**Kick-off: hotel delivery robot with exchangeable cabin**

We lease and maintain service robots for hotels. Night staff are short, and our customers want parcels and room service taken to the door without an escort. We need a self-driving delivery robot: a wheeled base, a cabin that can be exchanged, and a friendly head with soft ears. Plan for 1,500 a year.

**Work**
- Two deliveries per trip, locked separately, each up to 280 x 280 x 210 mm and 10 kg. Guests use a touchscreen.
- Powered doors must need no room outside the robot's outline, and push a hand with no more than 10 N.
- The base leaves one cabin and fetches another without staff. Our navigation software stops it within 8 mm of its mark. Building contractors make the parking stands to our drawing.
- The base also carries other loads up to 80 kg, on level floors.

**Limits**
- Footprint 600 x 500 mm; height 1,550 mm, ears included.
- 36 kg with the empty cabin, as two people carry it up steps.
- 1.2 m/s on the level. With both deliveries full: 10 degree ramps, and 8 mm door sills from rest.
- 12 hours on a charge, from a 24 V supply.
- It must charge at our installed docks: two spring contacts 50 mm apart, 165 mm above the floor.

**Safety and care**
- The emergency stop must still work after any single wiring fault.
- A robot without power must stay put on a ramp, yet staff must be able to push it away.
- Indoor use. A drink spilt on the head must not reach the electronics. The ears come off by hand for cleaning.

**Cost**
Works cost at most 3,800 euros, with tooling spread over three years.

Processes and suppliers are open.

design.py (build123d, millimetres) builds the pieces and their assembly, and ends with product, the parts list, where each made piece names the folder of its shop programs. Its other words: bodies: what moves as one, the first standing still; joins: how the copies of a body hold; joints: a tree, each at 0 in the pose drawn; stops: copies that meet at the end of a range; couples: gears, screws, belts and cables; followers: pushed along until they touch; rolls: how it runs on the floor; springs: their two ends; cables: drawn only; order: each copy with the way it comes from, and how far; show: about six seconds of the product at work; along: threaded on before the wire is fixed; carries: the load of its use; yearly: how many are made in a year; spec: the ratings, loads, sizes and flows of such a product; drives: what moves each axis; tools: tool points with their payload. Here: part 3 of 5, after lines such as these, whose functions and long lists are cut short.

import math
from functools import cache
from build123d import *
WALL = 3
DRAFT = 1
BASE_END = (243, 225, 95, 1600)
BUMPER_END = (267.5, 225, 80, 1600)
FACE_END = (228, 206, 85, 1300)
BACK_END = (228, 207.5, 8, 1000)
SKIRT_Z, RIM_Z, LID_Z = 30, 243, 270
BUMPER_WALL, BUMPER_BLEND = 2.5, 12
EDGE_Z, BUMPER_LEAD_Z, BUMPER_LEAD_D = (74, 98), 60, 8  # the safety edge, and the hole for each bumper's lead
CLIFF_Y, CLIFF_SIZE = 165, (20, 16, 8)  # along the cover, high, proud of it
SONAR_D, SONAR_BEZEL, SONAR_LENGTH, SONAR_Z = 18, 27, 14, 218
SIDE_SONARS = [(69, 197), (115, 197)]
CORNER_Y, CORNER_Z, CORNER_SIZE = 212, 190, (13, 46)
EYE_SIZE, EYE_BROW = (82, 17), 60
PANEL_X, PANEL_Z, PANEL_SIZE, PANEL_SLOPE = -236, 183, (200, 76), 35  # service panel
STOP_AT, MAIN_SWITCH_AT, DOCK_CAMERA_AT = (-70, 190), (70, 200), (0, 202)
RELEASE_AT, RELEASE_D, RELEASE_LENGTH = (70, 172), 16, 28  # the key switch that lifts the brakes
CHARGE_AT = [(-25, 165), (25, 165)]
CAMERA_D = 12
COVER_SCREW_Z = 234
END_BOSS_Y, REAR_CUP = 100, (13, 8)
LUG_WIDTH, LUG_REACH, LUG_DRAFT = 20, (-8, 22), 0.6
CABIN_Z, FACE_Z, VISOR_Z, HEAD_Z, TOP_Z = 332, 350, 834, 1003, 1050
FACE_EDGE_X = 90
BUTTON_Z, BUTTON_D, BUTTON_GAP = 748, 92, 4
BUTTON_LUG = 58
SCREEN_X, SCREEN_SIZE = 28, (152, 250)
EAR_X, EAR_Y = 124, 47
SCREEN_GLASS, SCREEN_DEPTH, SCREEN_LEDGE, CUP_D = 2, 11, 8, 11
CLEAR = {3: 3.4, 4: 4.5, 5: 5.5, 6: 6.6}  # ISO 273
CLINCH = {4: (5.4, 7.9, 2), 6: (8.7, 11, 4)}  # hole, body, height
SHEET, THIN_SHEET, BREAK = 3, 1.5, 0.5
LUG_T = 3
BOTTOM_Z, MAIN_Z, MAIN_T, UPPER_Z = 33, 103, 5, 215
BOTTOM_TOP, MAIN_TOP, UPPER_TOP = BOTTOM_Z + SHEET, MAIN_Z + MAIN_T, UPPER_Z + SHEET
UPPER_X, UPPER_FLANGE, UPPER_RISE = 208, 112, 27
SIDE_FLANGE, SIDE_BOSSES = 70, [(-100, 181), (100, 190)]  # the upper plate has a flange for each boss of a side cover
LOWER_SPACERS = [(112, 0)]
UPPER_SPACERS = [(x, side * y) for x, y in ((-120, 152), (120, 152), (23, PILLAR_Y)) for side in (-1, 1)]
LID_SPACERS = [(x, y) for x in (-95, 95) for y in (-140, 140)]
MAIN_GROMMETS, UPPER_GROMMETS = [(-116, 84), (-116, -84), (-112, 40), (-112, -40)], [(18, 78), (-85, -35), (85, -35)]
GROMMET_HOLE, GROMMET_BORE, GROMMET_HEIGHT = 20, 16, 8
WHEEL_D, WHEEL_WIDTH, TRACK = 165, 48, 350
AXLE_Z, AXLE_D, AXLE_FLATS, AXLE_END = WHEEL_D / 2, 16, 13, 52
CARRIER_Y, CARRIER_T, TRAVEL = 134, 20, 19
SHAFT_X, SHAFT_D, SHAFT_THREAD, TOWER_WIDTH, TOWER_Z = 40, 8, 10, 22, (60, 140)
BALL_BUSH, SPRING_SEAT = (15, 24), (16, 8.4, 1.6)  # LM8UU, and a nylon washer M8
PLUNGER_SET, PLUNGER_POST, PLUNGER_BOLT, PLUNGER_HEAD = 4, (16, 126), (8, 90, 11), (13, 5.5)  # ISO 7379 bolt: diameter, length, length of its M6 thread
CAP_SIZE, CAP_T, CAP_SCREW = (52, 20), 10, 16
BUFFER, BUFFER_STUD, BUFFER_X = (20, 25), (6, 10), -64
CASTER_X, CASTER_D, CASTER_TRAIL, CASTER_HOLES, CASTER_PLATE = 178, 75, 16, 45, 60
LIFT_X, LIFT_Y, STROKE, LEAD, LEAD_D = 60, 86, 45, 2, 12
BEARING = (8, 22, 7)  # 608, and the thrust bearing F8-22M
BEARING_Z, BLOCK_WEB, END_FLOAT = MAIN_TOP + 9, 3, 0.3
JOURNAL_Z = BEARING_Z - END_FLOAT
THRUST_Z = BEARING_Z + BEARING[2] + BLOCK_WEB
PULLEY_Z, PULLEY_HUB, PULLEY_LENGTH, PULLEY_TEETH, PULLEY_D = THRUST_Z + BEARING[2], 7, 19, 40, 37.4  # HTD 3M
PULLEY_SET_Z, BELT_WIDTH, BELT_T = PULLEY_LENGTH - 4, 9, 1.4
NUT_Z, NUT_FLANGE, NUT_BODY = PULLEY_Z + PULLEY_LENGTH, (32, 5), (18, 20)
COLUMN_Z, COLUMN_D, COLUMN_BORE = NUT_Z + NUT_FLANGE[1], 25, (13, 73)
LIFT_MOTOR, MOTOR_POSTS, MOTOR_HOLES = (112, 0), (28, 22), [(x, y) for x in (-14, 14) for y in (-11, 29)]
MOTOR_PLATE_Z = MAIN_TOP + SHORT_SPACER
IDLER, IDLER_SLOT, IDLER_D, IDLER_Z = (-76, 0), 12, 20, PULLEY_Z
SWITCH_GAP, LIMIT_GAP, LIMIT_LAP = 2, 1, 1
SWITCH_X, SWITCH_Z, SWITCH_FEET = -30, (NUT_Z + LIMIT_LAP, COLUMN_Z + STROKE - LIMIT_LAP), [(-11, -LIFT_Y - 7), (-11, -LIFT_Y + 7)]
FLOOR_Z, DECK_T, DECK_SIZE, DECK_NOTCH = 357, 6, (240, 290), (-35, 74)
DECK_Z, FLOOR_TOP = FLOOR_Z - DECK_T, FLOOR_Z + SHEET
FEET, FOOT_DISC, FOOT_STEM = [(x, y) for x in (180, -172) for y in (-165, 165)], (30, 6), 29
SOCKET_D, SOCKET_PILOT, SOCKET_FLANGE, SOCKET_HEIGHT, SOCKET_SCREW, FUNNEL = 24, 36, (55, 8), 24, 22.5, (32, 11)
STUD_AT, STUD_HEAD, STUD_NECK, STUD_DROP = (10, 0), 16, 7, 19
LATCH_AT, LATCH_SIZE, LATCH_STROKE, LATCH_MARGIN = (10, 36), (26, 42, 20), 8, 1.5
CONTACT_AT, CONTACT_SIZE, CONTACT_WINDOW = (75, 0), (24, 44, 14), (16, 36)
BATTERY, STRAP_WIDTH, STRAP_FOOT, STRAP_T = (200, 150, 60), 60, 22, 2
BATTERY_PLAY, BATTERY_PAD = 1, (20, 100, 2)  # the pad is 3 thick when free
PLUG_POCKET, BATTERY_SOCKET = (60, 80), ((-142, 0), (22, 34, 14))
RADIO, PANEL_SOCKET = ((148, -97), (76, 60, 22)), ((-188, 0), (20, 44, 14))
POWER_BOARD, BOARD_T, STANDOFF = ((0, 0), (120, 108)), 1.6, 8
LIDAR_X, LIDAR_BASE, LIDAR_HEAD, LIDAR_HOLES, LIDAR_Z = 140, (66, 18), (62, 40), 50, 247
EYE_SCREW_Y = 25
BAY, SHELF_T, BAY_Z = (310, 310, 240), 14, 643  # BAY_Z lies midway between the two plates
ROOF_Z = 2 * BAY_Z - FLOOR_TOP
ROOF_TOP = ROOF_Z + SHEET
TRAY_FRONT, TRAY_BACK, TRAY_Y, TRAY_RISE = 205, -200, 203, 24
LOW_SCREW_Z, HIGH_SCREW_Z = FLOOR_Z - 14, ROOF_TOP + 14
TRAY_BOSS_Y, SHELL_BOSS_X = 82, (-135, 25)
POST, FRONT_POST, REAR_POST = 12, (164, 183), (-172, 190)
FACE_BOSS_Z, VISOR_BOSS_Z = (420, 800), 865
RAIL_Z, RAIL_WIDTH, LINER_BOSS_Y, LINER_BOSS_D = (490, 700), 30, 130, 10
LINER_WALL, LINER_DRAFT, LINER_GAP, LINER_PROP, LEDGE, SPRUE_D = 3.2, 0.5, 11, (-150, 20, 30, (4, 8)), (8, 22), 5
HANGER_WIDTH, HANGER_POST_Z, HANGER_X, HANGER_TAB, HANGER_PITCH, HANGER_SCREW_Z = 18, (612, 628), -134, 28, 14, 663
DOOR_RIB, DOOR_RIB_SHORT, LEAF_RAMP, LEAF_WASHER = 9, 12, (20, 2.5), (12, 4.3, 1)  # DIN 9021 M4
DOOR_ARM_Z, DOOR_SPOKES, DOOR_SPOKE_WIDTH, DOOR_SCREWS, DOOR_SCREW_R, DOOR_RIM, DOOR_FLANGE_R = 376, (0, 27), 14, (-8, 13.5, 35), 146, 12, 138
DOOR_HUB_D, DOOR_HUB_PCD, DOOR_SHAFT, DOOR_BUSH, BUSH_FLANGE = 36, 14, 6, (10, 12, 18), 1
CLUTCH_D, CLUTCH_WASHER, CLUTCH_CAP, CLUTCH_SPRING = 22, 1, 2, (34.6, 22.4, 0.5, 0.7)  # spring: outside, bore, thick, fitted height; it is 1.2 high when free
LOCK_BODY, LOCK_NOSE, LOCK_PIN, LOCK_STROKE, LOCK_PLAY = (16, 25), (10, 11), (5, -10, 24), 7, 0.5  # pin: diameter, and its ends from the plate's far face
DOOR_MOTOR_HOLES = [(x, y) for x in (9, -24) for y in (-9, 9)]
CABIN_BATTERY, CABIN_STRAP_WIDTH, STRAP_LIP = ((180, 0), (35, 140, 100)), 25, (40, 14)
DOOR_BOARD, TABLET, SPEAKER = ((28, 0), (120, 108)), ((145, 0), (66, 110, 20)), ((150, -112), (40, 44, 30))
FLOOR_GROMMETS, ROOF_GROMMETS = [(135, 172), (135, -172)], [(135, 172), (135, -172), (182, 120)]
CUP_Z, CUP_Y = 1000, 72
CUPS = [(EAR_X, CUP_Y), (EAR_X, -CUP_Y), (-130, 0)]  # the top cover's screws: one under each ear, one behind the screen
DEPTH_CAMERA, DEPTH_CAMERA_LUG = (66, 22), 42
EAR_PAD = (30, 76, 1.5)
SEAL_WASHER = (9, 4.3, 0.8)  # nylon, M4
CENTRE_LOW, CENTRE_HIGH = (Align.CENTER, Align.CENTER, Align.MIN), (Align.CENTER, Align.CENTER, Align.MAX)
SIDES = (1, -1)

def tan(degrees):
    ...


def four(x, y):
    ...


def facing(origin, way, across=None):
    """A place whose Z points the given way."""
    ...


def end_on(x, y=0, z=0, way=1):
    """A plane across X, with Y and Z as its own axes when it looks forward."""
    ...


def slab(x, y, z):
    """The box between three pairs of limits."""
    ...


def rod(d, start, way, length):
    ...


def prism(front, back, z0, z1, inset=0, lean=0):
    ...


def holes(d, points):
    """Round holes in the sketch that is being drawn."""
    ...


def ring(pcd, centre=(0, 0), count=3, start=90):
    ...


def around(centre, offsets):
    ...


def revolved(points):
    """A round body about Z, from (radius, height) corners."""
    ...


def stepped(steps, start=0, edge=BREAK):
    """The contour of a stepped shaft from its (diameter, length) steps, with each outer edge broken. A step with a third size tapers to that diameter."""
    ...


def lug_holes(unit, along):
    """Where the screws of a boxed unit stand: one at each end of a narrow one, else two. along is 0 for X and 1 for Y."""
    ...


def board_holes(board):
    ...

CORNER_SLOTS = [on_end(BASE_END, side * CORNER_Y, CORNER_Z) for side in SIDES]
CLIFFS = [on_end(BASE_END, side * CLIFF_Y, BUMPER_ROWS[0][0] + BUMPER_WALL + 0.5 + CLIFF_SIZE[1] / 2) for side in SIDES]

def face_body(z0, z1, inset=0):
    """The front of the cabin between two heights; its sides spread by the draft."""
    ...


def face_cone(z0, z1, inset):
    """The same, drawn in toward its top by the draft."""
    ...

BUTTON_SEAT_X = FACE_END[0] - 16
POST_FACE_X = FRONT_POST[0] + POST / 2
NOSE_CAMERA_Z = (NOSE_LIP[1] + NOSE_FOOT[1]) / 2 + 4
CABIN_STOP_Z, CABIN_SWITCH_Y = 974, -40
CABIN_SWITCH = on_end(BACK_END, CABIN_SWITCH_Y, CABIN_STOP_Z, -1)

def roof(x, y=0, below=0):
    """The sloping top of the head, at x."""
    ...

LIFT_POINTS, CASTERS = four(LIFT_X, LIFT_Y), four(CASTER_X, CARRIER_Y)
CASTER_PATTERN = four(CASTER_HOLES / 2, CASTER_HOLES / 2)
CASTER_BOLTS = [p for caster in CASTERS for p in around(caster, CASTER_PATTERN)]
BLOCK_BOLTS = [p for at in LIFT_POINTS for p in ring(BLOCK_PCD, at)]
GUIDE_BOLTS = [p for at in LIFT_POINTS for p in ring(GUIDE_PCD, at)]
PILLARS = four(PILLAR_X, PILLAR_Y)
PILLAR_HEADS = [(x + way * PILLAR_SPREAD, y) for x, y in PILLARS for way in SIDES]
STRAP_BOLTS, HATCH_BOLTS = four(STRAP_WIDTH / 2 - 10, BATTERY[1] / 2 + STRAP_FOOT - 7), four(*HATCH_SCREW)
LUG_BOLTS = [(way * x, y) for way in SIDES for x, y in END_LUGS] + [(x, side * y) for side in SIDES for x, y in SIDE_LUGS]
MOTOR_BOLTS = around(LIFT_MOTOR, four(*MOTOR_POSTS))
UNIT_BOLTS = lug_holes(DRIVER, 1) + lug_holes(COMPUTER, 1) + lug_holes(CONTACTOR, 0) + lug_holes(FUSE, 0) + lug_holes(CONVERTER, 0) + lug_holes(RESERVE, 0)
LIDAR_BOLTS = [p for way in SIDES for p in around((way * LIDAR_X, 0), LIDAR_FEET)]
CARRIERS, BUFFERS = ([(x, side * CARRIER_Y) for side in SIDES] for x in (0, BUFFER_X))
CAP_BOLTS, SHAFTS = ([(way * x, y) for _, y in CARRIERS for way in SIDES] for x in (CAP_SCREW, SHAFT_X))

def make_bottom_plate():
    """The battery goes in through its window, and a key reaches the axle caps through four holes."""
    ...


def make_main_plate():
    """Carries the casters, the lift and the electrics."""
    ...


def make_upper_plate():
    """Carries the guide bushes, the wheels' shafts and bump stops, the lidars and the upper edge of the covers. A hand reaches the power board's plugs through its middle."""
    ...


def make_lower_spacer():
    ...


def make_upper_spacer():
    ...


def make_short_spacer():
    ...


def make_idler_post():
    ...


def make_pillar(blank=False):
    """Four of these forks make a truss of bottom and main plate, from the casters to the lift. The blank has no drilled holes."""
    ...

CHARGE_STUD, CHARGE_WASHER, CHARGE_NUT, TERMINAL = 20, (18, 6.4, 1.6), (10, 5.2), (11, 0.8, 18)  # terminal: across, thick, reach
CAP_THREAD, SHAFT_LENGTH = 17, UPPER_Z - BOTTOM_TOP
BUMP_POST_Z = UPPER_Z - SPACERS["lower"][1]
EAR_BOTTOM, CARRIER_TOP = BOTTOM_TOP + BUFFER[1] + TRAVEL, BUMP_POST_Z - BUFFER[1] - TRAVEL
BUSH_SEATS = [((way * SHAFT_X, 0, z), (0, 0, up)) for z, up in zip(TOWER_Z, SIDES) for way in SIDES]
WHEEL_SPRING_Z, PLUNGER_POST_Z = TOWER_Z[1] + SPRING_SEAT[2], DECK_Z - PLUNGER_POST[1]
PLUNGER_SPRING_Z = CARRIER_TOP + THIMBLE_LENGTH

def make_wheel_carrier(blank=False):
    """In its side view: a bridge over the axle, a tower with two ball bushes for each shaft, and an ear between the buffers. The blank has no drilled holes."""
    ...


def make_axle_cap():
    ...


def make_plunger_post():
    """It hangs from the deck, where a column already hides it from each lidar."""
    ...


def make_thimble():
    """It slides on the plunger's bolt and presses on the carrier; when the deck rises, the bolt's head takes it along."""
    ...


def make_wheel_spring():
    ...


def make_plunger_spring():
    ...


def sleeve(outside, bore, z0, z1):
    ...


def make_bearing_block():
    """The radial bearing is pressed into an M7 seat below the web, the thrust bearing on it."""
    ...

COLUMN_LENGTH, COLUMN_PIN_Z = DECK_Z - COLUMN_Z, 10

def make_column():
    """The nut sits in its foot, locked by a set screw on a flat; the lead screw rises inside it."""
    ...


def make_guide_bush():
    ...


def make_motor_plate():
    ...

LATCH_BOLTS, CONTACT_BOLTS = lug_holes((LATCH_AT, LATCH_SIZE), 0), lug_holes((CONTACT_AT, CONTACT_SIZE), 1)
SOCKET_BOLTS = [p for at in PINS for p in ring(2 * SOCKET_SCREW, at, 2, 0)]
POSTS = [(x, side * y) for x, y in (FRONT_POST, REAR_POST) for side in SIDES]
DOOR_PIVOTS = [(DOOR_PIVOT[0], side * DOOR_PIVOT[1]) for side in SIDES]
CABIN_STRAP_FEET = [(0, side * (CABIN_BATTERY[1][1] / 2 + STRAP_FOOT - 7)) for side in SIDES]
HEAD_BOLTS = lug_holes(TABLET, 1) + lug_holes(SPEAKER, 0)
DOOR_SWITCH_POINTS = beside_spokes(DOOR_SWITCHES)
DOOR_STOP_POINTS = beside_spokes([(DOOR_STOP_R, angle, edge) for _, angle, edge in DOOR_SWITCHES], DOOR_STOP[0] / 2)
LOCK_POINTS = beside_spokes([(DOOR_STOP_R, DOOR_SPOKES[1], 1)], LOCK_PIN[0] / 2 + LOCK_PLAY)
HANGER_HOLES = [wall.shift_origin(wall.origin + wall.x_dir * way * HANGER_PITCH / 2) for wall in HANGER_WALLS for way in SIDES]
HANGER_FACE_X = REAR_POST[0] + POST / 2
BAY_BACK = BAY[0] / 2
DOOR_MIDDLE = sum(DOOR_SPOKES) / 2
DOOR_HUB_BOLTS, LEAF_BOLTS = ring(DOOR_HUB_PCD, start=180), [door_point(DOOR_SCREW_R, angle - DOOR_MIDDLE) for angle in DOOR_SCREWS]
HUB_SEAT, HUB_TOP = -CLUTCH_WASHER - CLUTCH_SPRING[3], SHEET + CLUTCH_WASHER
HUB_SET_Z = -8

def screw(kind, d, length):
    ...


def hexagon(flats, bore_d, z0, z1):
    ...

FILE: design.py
def flanged(bore_d, steps, start):
    """A bush with square edges, from its (diameter, length) steps."""
    points, z = [(bore_d / 2, start)], start
    for d, length in steps:
        points += [(d / 2, z), (d / 2, z := z + length)]
    return revolved(points + [(bore_d / 2, z)])


def clinch_nut(size):
    hole, body, height = CLINCH[size]
    return flanged(size, [(hole, 0.9), (body, height)], -0.9)


LOCK_NUTS = {4: (7, 3.2, 5), 6: (10, 5.2, 7), 10: (16, 8.4, 11.4)}  # ISO 10511: flats, hexagon, height


def lock_nut(size):
    flats, body, height = LOCK_NUTS[size]
    with BuildPart() as nut:
        add([hexagon(flats, size, 0, body), revolved([(size / 2, body), (0.47 * flats, body), (0.4 * flats, height), (size / 2, height)])])
    return nut.part


def make_guide_shaft():
    with BuildPart() as shaft:
        add(revolved(stepped([(SHAFT_D, SHAFT_LENGTH)], edge=0.3)))
        add([rod(4, (0, 0, z), (0, 0, way), SHAFT_THREAD) for z, way in ((0, 1), (SHAFT_LENGTH, -1))], mode=Mode.SUBTRACT)
    return shaft.part


def make_plunger_bolt():
    """A shoulder screw; the shoulder that bears is z = 0."""
    (d, length, tip), (head, height) = PLUNGER_BOLT, PLUNGER_HEAD
    with BuildPart() as bolt:
        add(revolved(stepped([(6, tip), (d, length), (head, height)], -tip, 0.1)))
        with BuildSketch(Plane.XY.offset(length + height)):
            RegularPolygon(2, 6, major_radius=False)
        extrude(amount=-3, mode=Mode.SUBTRACT)
    return bolt.part


def make_clutch_spring():
    outside, bore_d, t, height = CLUTCH_SPRING
    return revolved([(outside / 2, 0), (outside / 2, t), (bore_d / 2, height), (bore_d / 2, height - t)])


def make_rear_foot():
    """Its sole is z = 0."""
    return revolved(stepped([FOOT_DISC, (6, FOOT_STEM)]))


def make_ring_terminal():
    across, t, reach = TERMINAL
    with BuildPart() as terminal:
        with BuildSketch():
            Circle(across / 2)
            Rectangle(reach, 4, align=(Align.MIN, Align.CENTER))
            Circle(CHARGE_WASHER[1] / 2, mode=Mode.SUBTRACT)
        extrude(amount=t)
        add(rod(4.4, (reach, 0, 2.2), (-1, 0, 0), 8))
    return terminal.part


def make_standoff():
    with BuildPart() as standoff:
        add([hexagon(5.5, 3, 2, STANDOFF), hexagon(5.5, 1, 0, 2), rod(3, (0, 0, 2), (0, 0, -1), 7)])
    return standoff.part


def plain_bush(bush, length):
    bore_d, outside, flange_d = bush
    return flanged(bore_d + 0.03, [(outside + 0.04, length - BUSH_FLANGE), (flange_d, BUSH_FLANGE)], BUSH_FLANGE - length)


def rubber_buffer(d, height, stud):
    size, length = stud
    return revolved([(0, -length), (size / 2, -length), (size / 2, 0), (d / 2, 0), (d / 2, height), (0, height)])


def grommet(panel):
    lip = (GROMMET_HOLE + 3, (GROMMET_HEIGHT - panel) / 2)
    return flanged(GROMMET_BORE, [lip, (GROMMET_HOLE, panel), lip], -lip[1])


# ================================================================ bought drive parts
HUB_BEARING, HUB_BEARING_Z = (17, 35, 10), (-23, 10)  # 6003
STATOR_D, STATOR_WIDTH, STATOR_TEETH, RIM_D, MAGNETS = 116, 22, 27, 132, 30
BRAKE_D, BRAKE_Z, BRAKE_RING = 76, (-5, 12.5, 14.5, 17), (96, 116)  # heights: the magnet's back and face, the armature's face, the drum's wall


def make_hub_stator():
    """The hollow shaft with its two flats, the laminated core and the encoder's read head. Z points outboard."""
    collar = CARRIER_Y + CARRIER_T / 2 - TRACK / 2
    with BuildPart() as stator:
        with BuildSketch():
            Circle(41)
            with PolarLocations(48, STATOR_TEETH):
                Rectangle(16, 4.5)
            with PolarLocations(STATOR_D / 2 - 1.4, STATOR_TEETH):
                Rectangle(2.4, 10.5)
            holes(18, ring(52, count=6))
        extrude(amount=STATOR_WIDTH / 2 - 3, both=True)
        add(rod(BRAKE_D, (0, 0, BRAKE_Z[0]), (0, 0, 1), STATOR_WIDTH), mode=Mode.SUBTRACT)
        add(flanged(8, [(AXLE_D, AXLE_END + collar), (20, HUB_BEARING_Z[0] - collar), (HUB_BEARING[0], HUB_BEARING[2]), (21, HUB_BEARING_Z[1] - HUB_BEARING_Z[0] - HUB_BEARING[2]), (HUB_BEARING[0], HUB_BEARING[2])], -AXLE_END))
        add(slab((22, 36), (-8, 8), (-12, -8)))
        add([slab((-10, 10), (side * AXLE_FLATS / 2, side * 10), (-AXLE_END, collar)) for side in SIDES], mode=Mode.SUBTRACT)
    return stator.part


def make_hub_winding():
    with BuildPart() as winding:
        with BuildSketch():
            with PolarLocations(48.5, STATOR_TEETH):
                Rectangle(12, 9)
        extrude(amount=STATOR_WIDTH / 2 + 1, both=True)
        add(sleeve(88, 83, -STATOR_WIDTH / 2 - 1, -STATOR_WIDTH / 2 + 2))
        with BuildSketch():
            with PolarLocations(48.5, STATOR_TEETH):
                Rectangle(16, 4.5)
        extrude(amount=STATOR_WIDTH / 2 - 3, both=True, mode=Mode.SUBTRACT)
    return winding.part


def make_hub_brake():
    """The magnet in the stator's hollow, and the armature that its springs press on the drum's lining while it has no current. It is drawn lifted."""
    (back, face, plate, _), boss = BRAKE_Z, HUB_BEARING[1] / 2 + 5
    return revolved([(10.5, back), (BRAKE_D / 2, back), (BRAKE_D / 2, face), (BRAKE_RING[1] / 2, face), (BRAKE_RING[1] / 2, plate), (boss, plate), (boss, HUB_BEARING_Z[1] - 1), (10.5, HUB_BEARING_Z[1] - 1)])


def make_hub_rotor():
    """The drum with its magnets and the outer bearing's seat."""
    half, seat, rim = WHEEL_WIDTH / 2, HUB_BEARING[1] / 2, RIM_D / 2
    with BuildPart() as rotor:
        add(revolved([(0, half), (22, half), (26, half - 3), (rim - 6, half - 3), (rim - 4, half - 1), (rim, half - 1), (rim, 4 - half), (rim - 4, 4 - half), (rim - 4, half - 7), (seat + 4, half - 7),
                      (seat + 4, HUB_BEARING_Z[1]), (seat, HUB_BEARING_Z[1]), (seat, half - 4), (seat - 2, half - 4), (seat - 2, half - 2.5), (0, half - 2.5)]))
        with BuildSketch():
            with PolarLocations(STATOR_D / 2 + 2.6, MAGNETS):
                Rectangle(4, 10.5)
        extrude(amount=STATOR_WIDTH / 2, both=True)
    return rotor.part


def make_hub_cover():
    half, seat, rim = WHEEL_WIDTH / 2, HUB_BEARING[1] / 2, RIM_D / 2
    with BuildPart() as cover:
        add(revolved([(seat - 2, -half), (26, -half), (28, 1.5 - half), (rim, 1.5 - half), (rim, 4 - half), (seat + 4, 4 - half), (seat + 4, HUB_BEARING_Z[0] + HUB_BEARING[2]),
                      (seat, HUB_BEARING_Z[0] + HUB_BEARING[2]), (seat, HUB_BEARING_Z[0]), (seat - 2, HUB_BEARING_Z[0])]))
        add([rod(5.5, (*at, -half), (0, 0, 1), 2) for at in ring(RIM_D - 7, count=6)])
    return cover.part


def tyre(d, bore_d, width, shoulder):
    with BuildPart() as tread:
        add(sleeve(d, bore_d, -width / 2, width / 2))
        fillet([e for e in tread.edges().filter_by(GeomType.CIRCLE) if e.radius > d / 2 - 1], shoulder)
    return tread.part

def make_hub_tyre():
    with BuildPart() as tread:
        add(tyre(WHEEL_D, RIM_D, WHEEL_WIDTH, 10))
        add([sleeve(WHEEL_D + 2, WHEEL_D - 4, z - 1, z + 1) for z in (-8, 8)], mode=Mode.SUBTRACT)
    return tread.part


def make_caster_plate():
    """The fixed part of a caster; its top lies at z = 0."""
    with BuildPart() as plate:
        with BuildSketch():
            RectangleRounded(CASTER_PLATE, CASTER_PLATE, 6)
            holes(6.5, CASTER_PATTERN)
        extrude(amount=-2.5)
        add(revolved([(0, -2.5), (24, -2.5), (24, -7), (6, -7), (6, -15.1), (11, -15.1), (11, -17), (0, -17)]))
    return plate.part


CASTER_AXLE = (-CASTER_TRAIL, CASTER_D / 2 - MAIN_Z)


def make_caster_fork():
    with BuildPart() as fork:
        with BuildSketch(Plane.XZ):
            Polygon((17, -14), (-17, -14), (CASTER_AXLE[0] - 9, CASTER_AXLE[1]), (CASTER_AXLE[0] + 9, CASTER_AXLE[1] - 1), align=None)
            with Locations(CASTER_AXLE):
                Circle(9.5)
        extrude(amount=15.5, both=True)
        add(slab((-50, 50), (-13, 13), (-100, 0)), mode=Mode.SUBTRACT)
        add([sleeve(48, 12.1, -15, -7), rod(8, (CASTER_AXLE[0], -16, CASTER_AXLE[1]), (0, 1, 0), 32)])
    return fork.part


def make_caster_wheel():
    with BuildPart() as wheel:
        add([tyre(CASTER_D, 54, 24, 6), sleeve(54, 18, -6, 6), sleeve(18, 8.1, -12.8, 12.8)])
    return wheel.part


def d_shaft(d, z0, z1, flat):
    """A shaft along Z with a flat toward +X between two heights."""
    return rod(d, (0, 0, z0), (0, 0, 1), z1 - z0).cut(slab((d / 2 - 0.5, d), (-d, d), flat))


def make_lead_screw():
    """Tr12 x 2, with a journal that is tapped M4; z = 0 is the shoulder."""
    end = JOURNAL_Z - NUT_Z
    with BuildPart() as lead:
        add([revolved(stepped([(LEAD_D, sum((NUT_FLANGE[1], NUT_BODY[1], STROKE, 5)))])), d_shaft(BEARING[0], end, 0, (-PULLEY_HUB, -1))])
        add(rod(4, (0, 0, end), (0, 0, 1), 10), mode=Mode.SUBTRACT)
    return lead.part


def make_lead_nut():
    with BuildPart() as nut:
        add(flanged(LEAD_D + 0.1, [NUT_FLANGE, (NUT_BODY[0] - 0.04, NUT_BODY[1])], 0))
        add(slab((NUT_BODY[0] / 2 - 0.7, NUT_BODY[0]), (-5, 5), (NUT_FLANGE[1] + 6, NUT_FLANGE[1] + 14)), mode=Mode.SUBTRACT)
    return nut.part


def make_pulley():
    """It stands hub up, clear of the lower limit switch."""
    width = PULLEY_LENGTH - PULLEY_HUB
    with BuildPart() as pulley:
        with BuildSketch(Plane.XY.offset(1)):
            Circle(PULLEY_D / 2)
            holes(2, ring(PULLEY_D - 0.6, count=PULLEY_TEETH))
        extrude(amount=width - 2)
        add([rod(d, (0, 0, z), (0, 0, 1), length) for d, z, length in ((42, 0, 1), (42, width - 1, 1), (20, width, PULLEY_HUB))])
        add([rod(BEARING[0], (0, 0, 0), (0, 0, 1), PULLEY_LENGTH), rod(4, (0, 0, PULLEY_SET_Z), (1, 0, 0), 12)], mode=Mode.SUBTRACT)
    return pulley.part


def belt_outline(grown):
    """The belt's run round the pulleys, counter-clockwise; the idler bears on its back."""
    wheels = [(Vector(at), PULLEY_D / 2 + grown) for at in (LIFT_MOTOR, LIFT_POINTS[0], LIFT_POINTS[2])] + [(Vector(IDLER), grown - IDLER_D / 2 - BELT_T)] + [(Vector(at), PULLEY_D / 2 + grown) for at in (LIFT_POINTS[3], LIFT_POINTS[1])]
    normals = [(b - a).normalized().rotate(Axis.Z, -math.degrees(math.acos((ra - rb) / (b - a).length))) for (a, ra), (b, rb) in zip(wheels, wheels[1:] + wheels[:1])]
    with BuildSketch() as outline:
        with BuildLine():
            for k, (centre, radius) in enumerate(wheels):
                come, go, (after, next_radius) = normals[k - 1], normals[k], wheels[(k + 1) % len(wheels)]
                ThreePointArc(*[centre + n * radius for n in (come, (come + go).normalized(), go)])
                Line(centre + go * radius, after + go * next_radius)
        make_face()
    return outline.sketch


def make_belt():
    with BuildPart() as belt:
        extrude(belt_outline(BELT_T), BELT_WIDTH, dir=(0, 0, 1))
        extrude(belt_outline(0), BELT_WIDTH, dir=(0, 0, 1), mode=Mode.SUBTRACT)
    return belt.part


def make_lift_motor():
    """Gearbox, motor and encoder; the shaft points down from z = 0."""
    with BuildPart() as motor:
        add([slab((-20, 20), (-20, 38), (0, 38)), rod(38, (0, 38, 20), (0, 1, 0), 68), rod(32, (0, 106, 20), (0, 1, 0), 14)])
        add([rod(4, (*at, 0), (0, 0, 1), 8) for at in MOTOR_HOLES] + [rod(BEARING[0] + 0.05, (0, 0, 0), (0, 0, 1), 15)], mode=Mode.SUBTRACT)
    return motor.part


def make_door_motor():
    """Gearbox, motor and encoder; the shaft points up from z = 0."""
    with BuildPart() as motor:
        add([slab((-31, 15), (-16, 16), (-22, 0)), rod(24.4, (-31, 0, -12.5), (-1, 0, 0), 31), rod(22, (-62, 0, -12.5), (-1, 0, 0), 8)])
        add([rod(3, (*at, 0), (0, 0, -1), 6) for at in DOOR_MOTOR_HOLES] + [rod(DOOR_SHAFT + 0.05, (0, 0, 0), (0, 0, -1), 10)], mode=Mode.SUBTRACT)
    return motor.part


# ================================================================ bought electrics
def boxed(unit, along, sockets=(), fins=0):
    """A boxed unit on z = 0, with lugs for M3 screws, sockets (x, y) on its lid and cooling fins"""
    size = unit[1]
    with BuildPart() as box:
        with BuildSketch():
            RectangleRounded(*size[:2], 3)
        extrude(amount=size[2])
        with BuildSketch():
            points = lug_holes(((0, 0), size), along)
            with Locations(*points):
                RectangleRounded(*(12, 11)[:: 1 - 2 * along], 2)
            holes(CLEAR[3], points)
        extrude(amount=LUG_T)
        if fins:
            with Locations((0, 0, size[2])), GridLocations(0, 7, 1, fins):
                Box(size[0] - 36, 4, 5, align=CENTRE_HIGH, mode=Mode.SUBTRACT)
        for x, y in sockets:
            add(slab((x - 5, x + 5), (y - 5, y + 5), (size[2], size[2] + SOCKET_RISE)))
    return box.part


SOCKET_RISE = 5
DRIVER_SOCKETS = [(37, 40), (37, -40), (-37, 48), (-37, 20), (37, -10)]  # left motor, right motor, plus, minus, CAN and quick stop
COMPUTER_SOCKETS = [(-28, y) for y in (-50, -36, -22, 0, 22, 44)] + [(28, -48), (28, 0)]
TABLET_SOCKETS = [(-24, -30), (-24, 0), (-24, -46), (-24, 30), (24, -46), (24, -16), (24, 0), (24, 28), (24, 44)]
PAIR, FUSE_SOCKETS, CONTACT_SOCKETS = [(-12, 0), (12, 0)], [(-14, 0), (0, 0), (14, 0)], [(0, -13), (0, 0), (0, 13)]


def make_latch_coil():
    """Fitted lugs up; the bolt leaves toward +Y."""
    with BuildPart() as coil:
        add(boxed((LATCH_AT, LATCH_SIZE), 0))
        add(slab((-4.1, 4.1), (-10, LATCH_SIZE[1]), (LATCH_BOLT_Z - 4.1, LATCH_BOLT_Z + 4.1)), mode=Mode.SUBTRACT)
    return coil.part


LATCH_BOLT_Z = STUD_DROP - DECK_T - 4 - LATCH_MARGIN


def make_latch_bolt():
    reach = LATCH_AT[1] - STUD_AT[1] - STUD_NECK / 2 - 0.5
    return slab((-4, 4), (LATCH_STROKE - 10, reach), (LATCH_BOLT_Z - 4, LATCH_BOLT_Z + 4))


def make_lock_coil():
    """Its threaded nose passes through the plate, whose far face is z = 0."""
    with BuildPart() as lock:
        add(revolved(stepped([LOCK_BODY, LOCK_NOSE], -LOCK_BODY[1])))
        add(rod(LOCK_PIN[0] + 0.1, (0, 0, LOCK_PIN[1] - LOCK_STROKE), (0, 0, 1), 40), mode=Mode.SUBTRACT)
    return lock.part


def make_lock_pin():
    d, start, end = LOCK_PIN
    return revolved(stepped([(d, end - start)], start))


def make_contact_pins():
    """Fourteen sprung pins: plus, minus, CAN, two stop loops out and back, run, four for Ethernet, and a short one that meets its pad only when the cabin is seated."""
    with BuildPart() as block:
        add([boxed((CONTACT_AT, CONTACT_SIZE), 1, CONTACT_SOCKETS), slab(*[(1 - size / 2, size / 2 - 1) for size in CONTACT_WINDOW], (1 - DECK_T, 0))])
        add([rod(2.5, (x, 4.5 * k, 0), (0, 0, -1), DECK_T + SHEET) for x in (-3.5, 3.5) for k in range(-3, 4)])
    return block.part


def cased_battery(size):
    with BuildPart() as pack:
        Box(*size, align=CENTRE_LOW)
        fillet(pack.edges(), 3)
    return pack.part


def make_battery_pad():
    with BuildPart() as pad:
        Box(*BATTERY_PAD, align=CENTRE_LOW)
    return pad.part


def make_lidar():
    (side, base), (d, height) = LIDAR_BASE, LIDAR_HEAD
    with BuildPart() as lidar:
        with BuildSketch():
            RectangleRounded(side, side, 8)
        extrude(amount=base)
        add(revolved([(0, base), (d / 2, base), (d / 2, base + 14), (d / 2 - 3, base + height - 3), (d / 2 - 6, base + height), (0, base + height)]))
        add([rod(3, (*at, 0), (0, 0, 1), 7) for at in four(LIDAR_HOLES / 2, LIDAR_HOLES / 2)], mode=Mode.SUBTRACT)
    return lidar.part


def make_sonar():
    """An ultrasonic head; its bezel lies on z = 0."""
    body, bezel = SONAR_D / 2 - 0.05, SONAR_BEZEL / 2
    return revolved([(0, -SONAR_LENGTH), (body, -SONAR_LENGTH), (body, 0), (bezel, 0), (bezel - 1, 1.5), (body - 1, 1.5), (body - 1, 1), (0, 1)])


def make_corner_sensor():
    """A slim time-of-flight sensor that looks out sideways; it is bonded in its slot."""
    with BuildPart() as sensor:
        with BuildSketch(Plane.XY.offset(-12)):
            RectangleRounded(CORNER_SIZE[0] - 0.2, CORNER_SIZE[1] - 0.2, 4.9)
        extrude(amount=8)
    return sensor.part


def make_camera():
    """A board camera with its lens barrel along Z."""
    with BuildPart() as camera:
        add([slab((-8, 8), (-8, 8), (-8, 0)), revolved([(0, 0), (CAMERA_D / 2, 0), (CAMERA_D / 2, 4), (3.5, 4), (3, 3), (0, 3)])])
    return camera.part


def make_head_camera():
    with BuildPart() as camera:
        add([slab((-8, 8), (-8, 8), (-22, -14)), revolved([(0, -14), (CAMERA_D / 2, -14), (CAMERA_D / 2, 0), (3.5, 0), (3, -1), (0, -1)])])
    return camera.part


def make_base_camera():
    """The depth camera in the grey band, with its foot on the upper plate's flange."""
    low, high, face = RIM_Z + 0.5, RIM_Z + EYE_SIZE[1] - 0.5, BASE_END[0] - 4.5
    with BuildPart() as camera:
        with BuildSketch(Plane.XZ):
            Polygon((UPPER_X, COVER_SCREW_Z - 7), (UPPER_X + 12, COVER_SCREW_Z - 7), (UPPER_X + 12, low), (face + 1, low), (face - 1, high), (UPPER_X, high), align=None)
        extrude(amount=EYE_SIZE[0] / 2 - 0.5, both=True)
        add([rod(3, (UPPER_X, side * EYE_SCREW_Y, COVER_SCREW_Z), (1, 0, 0), 7) for side in SIDES], mode=Mode.SUBTRACT)
        add([rod(9, (face - 1.5, y, (low + high) / 2), (1, 0, 0), 5) for y in (-28, 0, 28)], mode=Mode.SUBTRACT)
    return camera.part


def make_nose_camera():
    """The depth camera that looks down from the nose."""
    low, high = NOSE_CAMERA_Z - DEPTH_CAMERA[1] / 2, NOSE_CAMERA_Z + DEPTH_CAMERA[1] / 2
    with BuildPart() as camera:
        with BuildSketch(Plane.XZ):
            Polygon((BUTTON_SEAT_X, low), (FACE_END[0], low), (FACE_END[0] + 10, high - 7), (FACE_END[0] + 8, high), (BUTTON_SEAT_X, high), align=None)
        extrude(amount=DEPTH_CAMERA[0] / 2, both=True)
        with BuildSketch(end_on(BUTTON_SEAT_X - LUG_T, 0, NOSE_CAMERA_Z)):
            RectangleRounded(2 * DEPTH_CAMERA_LUG + 12, DEPTH_CAMERA[1], 3)
            holes(CLEAR[4], [(side * DEPTH_CAMERA_LUG, 0) for side in SIDES])
        extrude(amount=LUG_T)
    return camera.part


def make_stop_button():
    """The panel's face is z = 0."""
    return revolved([(0, -42), (10.5, -42), (10.5, -16), (11, -16), (11, 0), (15, 0), (15, 5), (10, 6), (10, 12), (17, 13), (17, 19), (12, 23), (0, 24)])


def make_main_switch():
    """Two barbed arms snap in behind the panel, whose face is z = 0."""
    with BuildPart() as switch:
        add([slab((-7.5, 7.5), (-6.35, 6.35), (-11, 0)), slab((-10.5, 10.5), (-7.5, 7.5), (0, 2)), slab((-3.9, 3.9), (-2.4, 2.4), (-17, -11))])
        with BuildSketch(Plane.XZ):
            Polygon((-8, 2), (8, 2), (8, 5), (-8, 3), align=None)
            for way in SIDES:
                Polygon(*[(way * x, z) for x, z in [(7, -11), (9.3, -11), (10.2, -WALL - 0.05), (9.5, -WALL - 0.05), (9.5, -1), (8.7, -1), (8.5, -10), (7, -10)][::way]], align=None)
        extrude(amount=5, both=True)
    return switch.part


def make_release_switch():
    """A key switch, without its key. The panel's face is z = 0."""
    r = RELEASE_D / 2
    with BuildPart() as switch:
        add(revolved([(0, -RELEASE_LENGTH), (r - 1, -RELEASE_LENGTH), (r - 1, -12), (r, -12), (r, 0), (r + 2, 0), (r + 2, 1.5), (r - 2, 2), (r - 2, 4), (0, 4)]))
        add(slab((-0.8, 0.8), (-3.5, 3.5), (0, 4)), mode=Mode.SUBTRACT)
    return switch.part


def bumper_switch(start):
    """A pressure-sensitive edge between the cover and the bumper's nose. It runs round both corners to the bumper's ends."""
    with BuildPart() as edge:
        add(prism(BUMPER_END, BUMPER_END, *EDGE_Z, BUMPER_WALL + 0.5))
        add(slab((start + BUMPER_WALL + 5, 300), (-300, 300), (0, LID_Z)), mode=Mode.INTERSECT)
        add(prism(BASE_END, BASE_END, 0, LID_Z), mode=Mode.SUBTRACT)
    return edge.part


def make_cliff_sensor():
    """It is bonded to the cover inside a bumper's corner, and looks down; Z points outward."""
    width, height, proud = CLIFF_SIZE
    with BuildPart() as sensor:
        with BuildSketch(Plane.XY.offset(-1)):
            RectangleRounded(width, height, 1.5)
        extrude(amount=proud + 1)
        add(rod(2 * BASE_END[2], (0, -height, -BASE_END[2]), (0, 1, 0), 2 * height), mode=Mode.SUBTRACT)
    return sensor.part


def make_led_strip():
    with BuildPart() as strip:
        add(face_cone(CABIN_Z + 3, CABIN_Z + 11, WALL + 3 * tan(DRAFT) + 0.02))
        add(face_body(CABIN_Z, FACE_Z, WALL + 2), mode=Mode.SUBTRACT)
        split(bisect_by=end_on(FACE_EDGE_X + 15))
    return strip.part


def make_screen():
    """The glass lies flush with z = 0, the module under it."""
    with BuildPart() as screen:
        for z, thick, margin in ((0, SCREEN_GLASS, 0), (-SCREEN_GLASS, SCREEN_DEPTH - SCREEN_GLASS - 2, SCREEN_LEDGE + 1)):
            with BuildSketch(Plane.XY.offset(z)):
                RectangleRounded(*[size - 2 * margin for size in SCREEN_SIZE], 4.5)
            extrude(amount=-thick)
    return screen.part


def make_ear_pad():
    """Both halves of the fastener, punched over the top cover's screw"""
    with BuildPart() as pad:
        with BuildSketch():
            Rectangle(*EAR_PAD[:2])
            holes(CUP_D + 2, [(0, CUP_Y - EAR_Y)])
        extrude(amount=EAR_PAD[2])
    return pad.part


def make_speaker():
    with BuildPart() as speaker:
        add(boxed(SPEAKER, 0))
        add(revolved([(0, SPEAKER[1][2] - 6), (6, SPEAKER[1][2] - 6), (17, SPEAKER[1][2]), (0, SPEAKER[1][2])]), mode=Mode.SUBTRACT)
    return speaker.part


# ================================================================ where the copies stand
HOME, OVER = Location(), Rot(180, 0, 0)


def upright(points, z):
    return [Pos(x, y, z) for x, y in points]


def hanging(points, z):
    return [Pos(x, y, z) * OVER for x, y in points]


def radial(place, reach, z):
    """A set screw whose outer face lies at that reach along the X of its part."""
    return place * facing((reach, 0, z), (1, 0, 0), (0, 1, 0))


def along_x(x, points, way):
    return [end_on(x, y, z, way).location for y, z in points]


def pairs(y, z):
    return [(side * y, z) for side in SIDES]


def inside_flanges(points, z):
    return [facing((x, side * (y - SHEET), z), (0, -side, 0), (1, 0, 0)) for side in SIDES for x, y in points]


HUBS = [facing((0, side * TRACK / 2, AXLE_Z), (0, side, 0), (1, 0, 0)) for side in SIDES]
CLIFF_PLACES = [end * p.location for end in (HOME, Rot(0, 0, 180)) for p in CLIFFS]
RELEASE = end_on(PANEL_X, *RELEASE_AT, -1).location
MAIN_SWITCHES = [end_on(PANEL_X, *MAIN_SWITCH_AT, -1).location, CABIN_SWITCH.location * Rot(0, 0, 90)]
CHARGE_NUT_X = PANEL_X + WALL + CHARGE_WASHER[2]
TERMINALS = [at * Rot(0, 0, turn) for at, turn in zip(along_x(CHARGE_NUT_X + CHARGE_NUT[1], CHARGE_AT, 1), (180, 0))]
PULLEYS = upright(LIFT_POINTS + [LIFT_MOTOR], PULLEY_Z)
COLUMNS = [Pos(x, y, COLUMN_Z) * Rot(0, 0, 90) for x, y in LIFT_POINTS]
LIDARS = [(way * LIDAR_X, 0) for way in SIDES]
SIDE_SONAR_PLACES = [facing((x, side * BASE_END[1], z), (0, side, 0), (1, 0, 0)) for side in SIDES for x, z in SIDE_SONARS]
CORNER_PLACES = [facing((CORNER_SLOTS[0].origin.X, side * (CORNER_Y + 2), CORNER_Z), (0, side, 0), (1, 0, 0)) for side in SIDES]
STOPS = [end_on(PANEL_X, *STOP_AT, -1).location, end_on(-BACK_END[0], 0, CABIN_STOP_Z, -1).location]
LIMITS = along_x(-LIFT_X + NUT_FLANGE[0] / 2 + LIMIT_GAP, [(-LIFT_Y, z) for z in SWITCH_Z], -1)
SWITCH_LENGTH = 30

# The upper door drives are the lower ones turned over. Doors: 1 lower left, 2 lower right, 3 upper right, 4 upper left.
LEVELS = [HOME, Pos(0, 0, 2 * BAY_Z) * OVER]
DOORS = [(level * Pos(*at), side) for level in LEVELS for at, side in zip(DOOR_PIVOTS, SIDES)]
DOOR_ARMS = [door * Pos(0, 0, DOOR_ARM_Z) * Rot(0, 0, -side * DOOR_MIDDLE) for door, side in DOORS]
DOOR_SWITCH_PLACES = [level * at for level in LEVELS for at in upright(DOOR_SWITCH_POINTS, DOOR_ARM_Z - SWITCH_GAP)]
LOCKS, DOOR_STOPS = ([level * at for level in LEVELS for at in upright(points, FLOOR_Z)] for points in (LOCK_POINTS, DOOR_STOP_POINTS))
LINER_BOLTS = [p for z in RAIL_Z for p in pairs(LINER_BOSS_Y, z)]
BUTTON = end_on(BUTTON_SEAT_X, 0, BUTTON_Z).location
EARS = [roof(EAR_X, side * EAR_Y).location for side in SIDES]

# Set screws, and the screws of journals, axle caps, guide shafts, plungers and door hubs, go in with medium threadlocker. The axle caps are drawn up with 5 N m.
# The leaf screws and the liner's side screws bear on ABS: they have a nylon patch and no threadlocker, and are drawn up with 0.8 N m on large washers.
# name: (standard, diameter, length, places)
SCREWS = {
    "Caster screw": ("ISO7380", 6, 12, hanging(CASTER_BOLTS, MAIN_Z - 2.5)),
    "Shaft screw": ("ISO7380", 4, 10, hanging(SHAFTS, BOTTOM_Z) + upright(SHAFTS, UPPER_TOP)),
    "Bottom plate screw": ("ISO7380", 6, 12, hanging(LOWER_SPACERS + PILLARS, BOTTOM_Z)),
    "Main plate screw": ("ISO7380", 6, 16, upright(LOWER_SPACERS + PILLAR_HEADS, MAIN_TOP)),
    "Upper spacer screw": ("ISO7380", 6, 16, hanging(UPPER_SPACERS, MAIN_Z)),
    "Upper plate screw": ("ISO7380", 6, 12, upright(UPPER_SPACERS, UPPER_TOP)),
    "Bump post screw": ("ISO7380", 6, 12, upright(BUFFERS, UPPER_TOP)),
    "Hatch screw": ("ISO7380", 6, 10, hanging(HATCH_BOLTS, BOTTOM_Z - SHEET)),
    "Cap screw": ("ISO4762", 6, 25, hanging(CAP_BOLTS, AXLE_Z - AXLE_FLATS / 2 - CAP_T)),
    "Strap screw": ("ISO7380", 3, 5, upright(STRAP_BOLTS, BOTTOM_TOP + STRAP_T)),
    "Block screw": ("ISO7380", 4, 12, hanging(BLOCK_BOLTS, MAIN_Z)),
    "Journal screw": ("ISO7380", 4, 8, hanging(LIFT_POINTS, JOURNAL_Z - 1)),
    "Pulley set screw": ("ISO4026", 4, 6, [radial(at, BEARING[0] / 2 + 5.5, PULLEY_SET_Z) for at in PULLEYS]),
    "Column set screw": ("ISO4026", 3, 4, [radial(at, NUT_BODY[0] / 2 + 3.3, COLUMN_PIN_Z) for at in COLUMNS]),
    "Lift motor screw": ("ISO7380", 4, 10, hanging(around(LIFT_MOTOR, MOTOR_HOLES), MOTOR_PLATE_Z)),
    "Motor post screw": ("ISO7380", 4, 12, hanging(MOTOR_BOLTS, MAIN_Z)),
    "Motor plate screw": ("ISO7380", 4, 10, upright(MOTOR_BOLTS, MOTOR_PLATE_Z + SHEET)),
    "Tension screw": ("ISO7380", 5, 14, hanging([IDLER], MAIN_Z)),
    "Idler screw": ("ISO7380", 5, 20, upright([IDLER], IDLER_Z + 12)),
    "Switch bracket screw": ("ISO7380", 4, 8, upright(SWITCH_FEET, MAIN_TOP + SHEET)),
    "Unit screw": ("ISO7380", 3, 8, upright(UNIT_BOLTS, MAIN_TOP + LUG_T)),
    "Power board screw": ("ISO7380", 3, 6, upright(board_holes(POWER_BOARD), MAIN_TOP + STANDOFF + BOARD_T)),
    "Guide screw": ("ISO7380", 4, 12, hanging(GUIDE_BOLTS, UPPER_Z)),
    "Lid spacer screw": ("ISO7380", 4, 10, hanging(LID_SPACERS, UPPER_Z)),
    "Lid screw": ("ISO7380", 4, 10, upright(LID_SPACERS, LID_Z)),
    "Lidar screw": ("ISO7380", 3, 6, hanging([p for at in LIDARS for p in around(at, four(LIDAR_HOLES / 2, LIDAR_HOLES / 2))], LIDAR_Z - THIN_SHEET)),
    "Lidar foot screw": ("ISO7380", 3, 6, upright(LIDAR_BOLTS, UPPER_TOP + THIN_SHEET)),
    "Radio screw": ("ISO7380", 3, 6, upright(lug_holes(RADIO, 0), UPPER_TOP + LUG_T)),
    "Plug socket screw": ("ISO7380", 3, 6, hanging(lug_holes(BATTERY_SOCKET, 1), MAIN_Z - LUG_T) + hanging(lug_holes(PANEL_SOCKET, 1), UPPER_Z - LUG_T)),
    "Base camera screw": ("ISO7380", 3, 8, along_x(UPPER_X - SHEET, pairs(EYE_SCREW_Y, COVER_SCREW_Z), -1)),
    "Cover screw": ("TAPPING", 4.2, 13, along_x(UPPER_X - SHEET, pairs(END_BOSS_Y, COVER_SCREW_Z), -1) + inside_flanges(SIDE_BOSSES, COVER_SCREW_Z)),
    "Rear cover screw": ("ISO7380", 3, 6, along_x(-UPPER_X - WALL, pairs(END_BOSS_Y, COVER_SCREW_Z), -1)),
    "Lug screw": ("ISO7380", 4, 8, hanging(LUG_BOLTS, SKIRT_Z + (LUG_REACH[1] - 3) * tan(LUG_DRAFT))),
    "Deck screw": ("ISO10642", 6, 16, upright(LIFT_POINTS + CARRIERS, FLOOR_Z)),
    "Deck unit screw": ("ISO7380", 3, 8, hanging(LATCH_BOLTS + CONTACT_BOLTS, DECK_Z - LUG_T)),
    "Lower post screw": ("ISO7380", 5, 12, hanging(POSTS, FLOOR_Z)),
    "Upper post screw": ("ISO7380", 5, 12, upright(POSTS, ROOF_TOP)),
    "Rail screw": ("ISO7380", 5, 12, along_x(POST_FACE_X + SHEET, [p for z in RAIL_Z for p in pairs(FRONT_POST[1], z)], 1)),
    "Liner screw": ("ISO7380", 4, 20, along_x(BAY_BACK, LINER_BOLTS, -1)),
    "Hanger screw": ("ISO7380", 5, 12, along_x(HANGER_FACE_X + SHEET, [p for z in HANGER_POST_Z for p in pairs(REAR_POST[1], z)], 1)),
    "Liner side screw": ("ISO7380", 4, 8, [hole.offset(LINER_WALL + LEAF_WASHER[2]).location for hole in HANGER_HOLES]),
    "Door motor screw": ("ISO7380", 3, 8, [door * at for door, _ in DOORS for at in upright(DOOR_MOTOR_HOLES, FLOOR_TOP)]),
    "Door hub screw": ("ISO7380", 3, 8, [arm * at for arm in DOOR_ARMS for at in upright(DOOR_HUB_BOLTS, HUB_TOP + CLUTCH_CAP)]),
    "Door set screw": ("ISO4026", 4, 10, [radial(arm, DOOR_SHAFT / 2 + 9.5, HUB_SET_Z) for arm in DOOR_ARMS]),
    "Leaf screw": ("ISO7380", 4, 8, [arm * at for arm in DOOR_ARMS for at in hanging(LEAF_BOLTS, -WALL - LEAF_WASHER[2])]),
    "Socket screw": ("ISO7380", 4, 12, hanging(SOCKET_BOLTS, DECK_Z - SOCKET_FLANGE[1])),
    "Cabin strap screw": ("ISO7380", 3, 5, upright(around(CABIN_BATTERY[0], CABIN_STRAP_FEET), FLOOR_TOP + THIN_SHEET)),
    "Pad block screw": ("ISO7380", 3, 6, upright(CONTACT_BOLTS, FLOOR_TOP + LUG_T)),
    "Face screw": ("TAPPING", 4.2, 22, along_x(POST_FACE_X - POST, [p for z in (*FACE_BOSS_Z, VISOR_BOSS_Z) for p in pairs(FRONT_POST[1], z)], -1)),
    "Visor screw": ("TAPPING", 4.2, 13, along_x(TRAY_FRONT - SHEET, pairs(TRAY_BOSS_Y, HIGH_SCREW_Z), -1)),
    "Button screw": ("TAPPING", 4.2, 13, along_x(BUTTON_SEAT_X - LUG_T, pairs(BUTTON_LUG, BUTTON_Z), -1)),
    "Nose camera screw": ("TAPPING", 4.2, 13, along_x(BUTTON_SEAT_X - LUG_T, pairs(DEPTH_CAMERA_LUG, NOSE_CAMERA_Z), -1)),
    "Shell screw": ("TAPPING", 4.2, 13, [at for z in (LOW_SCREW_Z, HIGH_SCREW_Z) for at in inside_flanges([(x, TRAY_Y) for x in SHELL_BOSS_X], z)]),
    "Back panel screw": ("TAPPING", 4.2, 13, along_x(TRAY_BACK + SHEET, pairs(TRAY_BOSS_Y, LOW_SCREW_Z) + pairs(TRAY_BOSS_Y, HIGH_SCREW_Z), 1)),
    "Head unit screw": ("ISO7380", 3, 6, upright(HEAD_BOLTS, ROOF_TOP + LUG_T)),
    "Door board screw": ("ISO7380", 3, 6, upright(board_holes(DOOR_BOARD), ROOF_TOP + STANDOFF + BOARD_T)),
    "Head spacer screw": ("ISO7380", 4, 10, hanging(CUPS, ROOF_Z)),
    "Top cover screw": ("ISO7380", 4, 10, upright(CUPS, CUP_Z + WALL + SEAL_WASHER[2])),
}


def copies(part, places):
    return [place * part for place in places]

def screws(name):
    return copies(screw(*SCREWS[name][:3]), SCREWS[name][3])


if __name__ == "__main__":
    assembly = Compound(children=[
        Pos(0, 0, BOTTOM_Z) * make_bottom_plate(),  # Bottom plate-1
        Pos(0, 0, MAIN_Z) * make_main_plate(),  # Main plate-1
        Pos(0, 0, UPPER_Z) * make_upper_plate(),  # Upper plate-1
        *copies(make_lower_spacer(), upright(LOWER_SPACERS, BOTTOM_TOP) + upright(BUFFERS, BUMP_POST_Z)),  # Lower spacer
        *copies(make_upper_spacer(), upright(UPPER_SPACERS, MAIN_TOP)),  # Upper spacer
        *copies(make_short_spacer(), upright(MOTOR_BOLTS, MAIN_TOP) + upright(LID_SPACERS, UPPER_TOP)),  # Short spacer
        *copies(clinch_nut(6), upright(CASTER_BOLTS, MAIN_TOP) + upright(HATCH_BOLTS, BOTTOM_TOP) + hanging(BUFFERS, BOTTOM_Z) + upright(FEET, FLOOR_TOP)),  # Clinch nut
        *copies(clinch_nut(4), upright(LUG_BOLTS, BOTTOM_TOP) + along_x(POST_FACE_X + SHEET, LINER_BOLTS, 1)),  # Small clinch nut
        *copies(grommet(MAIN_T), upright(MAIN_GROMMETS, MAIN_Z)),  # Deep grommet
        *copies(grommet(SHEET), upright(UPPER_GROMMETS, UPPER_Z) + upright(FLOOR_GROMMETS, FLOOR_Z) + upright(ROOF_GROMMETS, ROOF_Z) + upright(UPPER_GROMMETS[:1], LID_Z - WALL)),  # Grommet
        *copies(make_caster_plate(), upright(CASTERS, MAIN_Z)),  # Caster plate
        *copies(make_caster_fork(), upright(CASTERS, MAIN_Z)),  # Caster fork
        *copies(make_caster_wheel(), [facing((x - CASTER_TRAIL, y, CASTER_D / 2), (0, 1, 0)) for x, y in CASTERS]),  # Caster wheel
        *copies(make_pillar(), upright(PILLARS, BOTTOM_TOP)),  # Pillar
        *copies(make_wheel_carrier(), upright(CARRIERS, 0)),  # Wheel carrier
        *copies(make_axle_cap(), upright(CARRIERS, AXLE_Z - AXLE_FLATS / 2 - CAP_T)),  # Axle cap
        *copies(make_guide_shaft(), upright(SHAFTS, BOTTOM_TOP)),  # Guide shaft
        *copies(sleeve(BALL_BUSH[0] - 0.03, SHAFT_D + 0.04, 0, BALL_BUSH[1]), [Pos(*at) * facing(*seat) for at in CARRIERS for seat in BUSH_SEATS]),  # Ball bush
        *copies(sleeve(*SPRING_SEAT[:2], 0, SPRING_SEAT[2]), upright(SHAFTS, TOWER_Z[1])),  # Spring seat
        *copies(make_wheel_spring(), upright(SHAFTS, WHEEL_SPRING_Z)),  # Wheel spring
        *copies(make_plunger_post(), upright(CARRIERS, PLUNGER_POST_Z)),  # Plunger post
        *copies(make_plunger_bolt(), hanging(CARRIERS, PLUNGER_POST_Z)),  # Plunger bolt
        *copies(make_plunger_spring(), upright(CARRIERS, PLUNGER_SPRING_Z)),  # Plunger spring
        *copies(make_thimble(), upright(CARRIERS, CARRIER_TOP)),  # Thimble
        *copies(rubber_buffer(*BUFFER, BUFFER_STUD), upright(BUFFERS, BOTTOM_TOP) + hanging(BUFFERS, BUMP_POST_Z) + hanging(FEET[:2], FLOOR_Z)),  # Buffer
        *copies(make_rear_foot(), upright(FEET[2:], CABIN_Z)),  # Rear foot
        *copies(hexagon(10, 6, 0, 3), hanging(FEET[2:], FLOOR_Z)),  # Foot nut
        Pos(LINER_PROP[0], 0, FLOOR_Z) * OVER * lock_nut(4),  # Buffer nut-1
        *copies(make_hub_stator(), HUBS),  # Hub stator
        *copies(make_hub_winding(), HUBS),  # Hub winding
        *copies(make_hub_brake(), HUBS),  # Hub brake
        *copies(sleeve(*BRAKE_RING[::-1], BRAKE_Z[2] + 0.2, BRAKE_Z[3]), HUBS),  # Hub lining
        *copies(make_hub_rotor(), HUBS),  # Hub rotor
        *copies(make_hub_cover(), HUBS),  # Hub cover
        *copies(make_hub_tyre(), HUBS),  # Hub tyre
        *copies(sleeve(22.8, HUB_BEARING[0], 0, HUB_BEARING[2]), [hub * Pos(0, 0, z) for hub in HUBS for z in HUB_BEARING_Z]),  # Hub inner ring
        *copies(sleeve(HUB_BEARING[1], 22.9, 0, HUB_BEARING[2]), [hub * Pos(0, 0, z) for hub in HUBS for z in HUB_BEARING_Z]),  # Hub outer ring
        *copies(make_bearing_block(), upright(LIFT_POINTS, MAIN_TOP)),  # Bearing block
        *copies(sleeve(12.5, BEARING[0], 0, BEARING[2]), upright(LIFT_POINTS, BEARING_Z)),  # Bearing inner ring
        *copies(sleeve(BEARING[1], 12.6, 0, BEARING[2]), upright(LIFT_POINTS, BEARING_Z)),  # Bearing outer ring
        *copies(sleeve(BEARING[1], BEARING[0] + 0.3, 0, 2), upright(LIFT_POINTS, THRUST_Z)),  # Thrust seat
        *copies(flanged(BEARING[0], [(19, 3), (BEARING[1] - 0.2, 2)], 2), upright(LIFT_POINTS, THRUST_Z)),  # Thrust runner
        *copies(sleeve(12, 4.3, -1, 0), upright(LIFT_POINTS, JOURNAL_Z)),  # Journal washer
        *copies(make_lead_screw(), upright(LIFT_POINTS, NUT_Z)),  # Lead screw
        *copies(make_lead_nut(), [at * Pos(0, 0, -NUT_FLANGE[1]) for at in COLUMNS]),  # Lead nut
        *copies(make_pulley(), PULLEYS),  # Pulley
        Pos(0, 0, IDLER_Z + 1.5) * make_belt(),  # Belt-1
        Pos(*IDLER, MAIN_TOP) * make_idler_post(),  # Idler post-1
        Pos(*IDLER, IDLER_Z) * flanged(5.1, [(10, 1), (8, 10), (10, 1)], 0),  # Idler sleeve-1
        Pos(*IDLER, IDLER_Z) * sleeve(IDLER_D, 8.05, 1.05, 10.95),  # Idler roller-1
        Pos(*LIFT_MOTOR, MOTOR_PLATE_Z) * make_motor_plate(),  # Motor plate-1
        Pos(*LIFT_MOTOR, MOTOR_PLATE_Z + SHEET) * make_lift_motor(),  # Lift motor-1
        Pos(*LIFT_MOTOR, 0) * d_shaft(BEARING[0], PULLEY_Z + 1, MOTOR_PLATE_Z + SHEET + 15, (PULLEY_Z, NUT_Z)),  # Lift motor shaft-1
        *copies(make_column(), COLUMNS),  # Column
        *copies(make_guide_bush(), upright(LIFT_POINTS, UPPER_TOP)),  # Guide bush
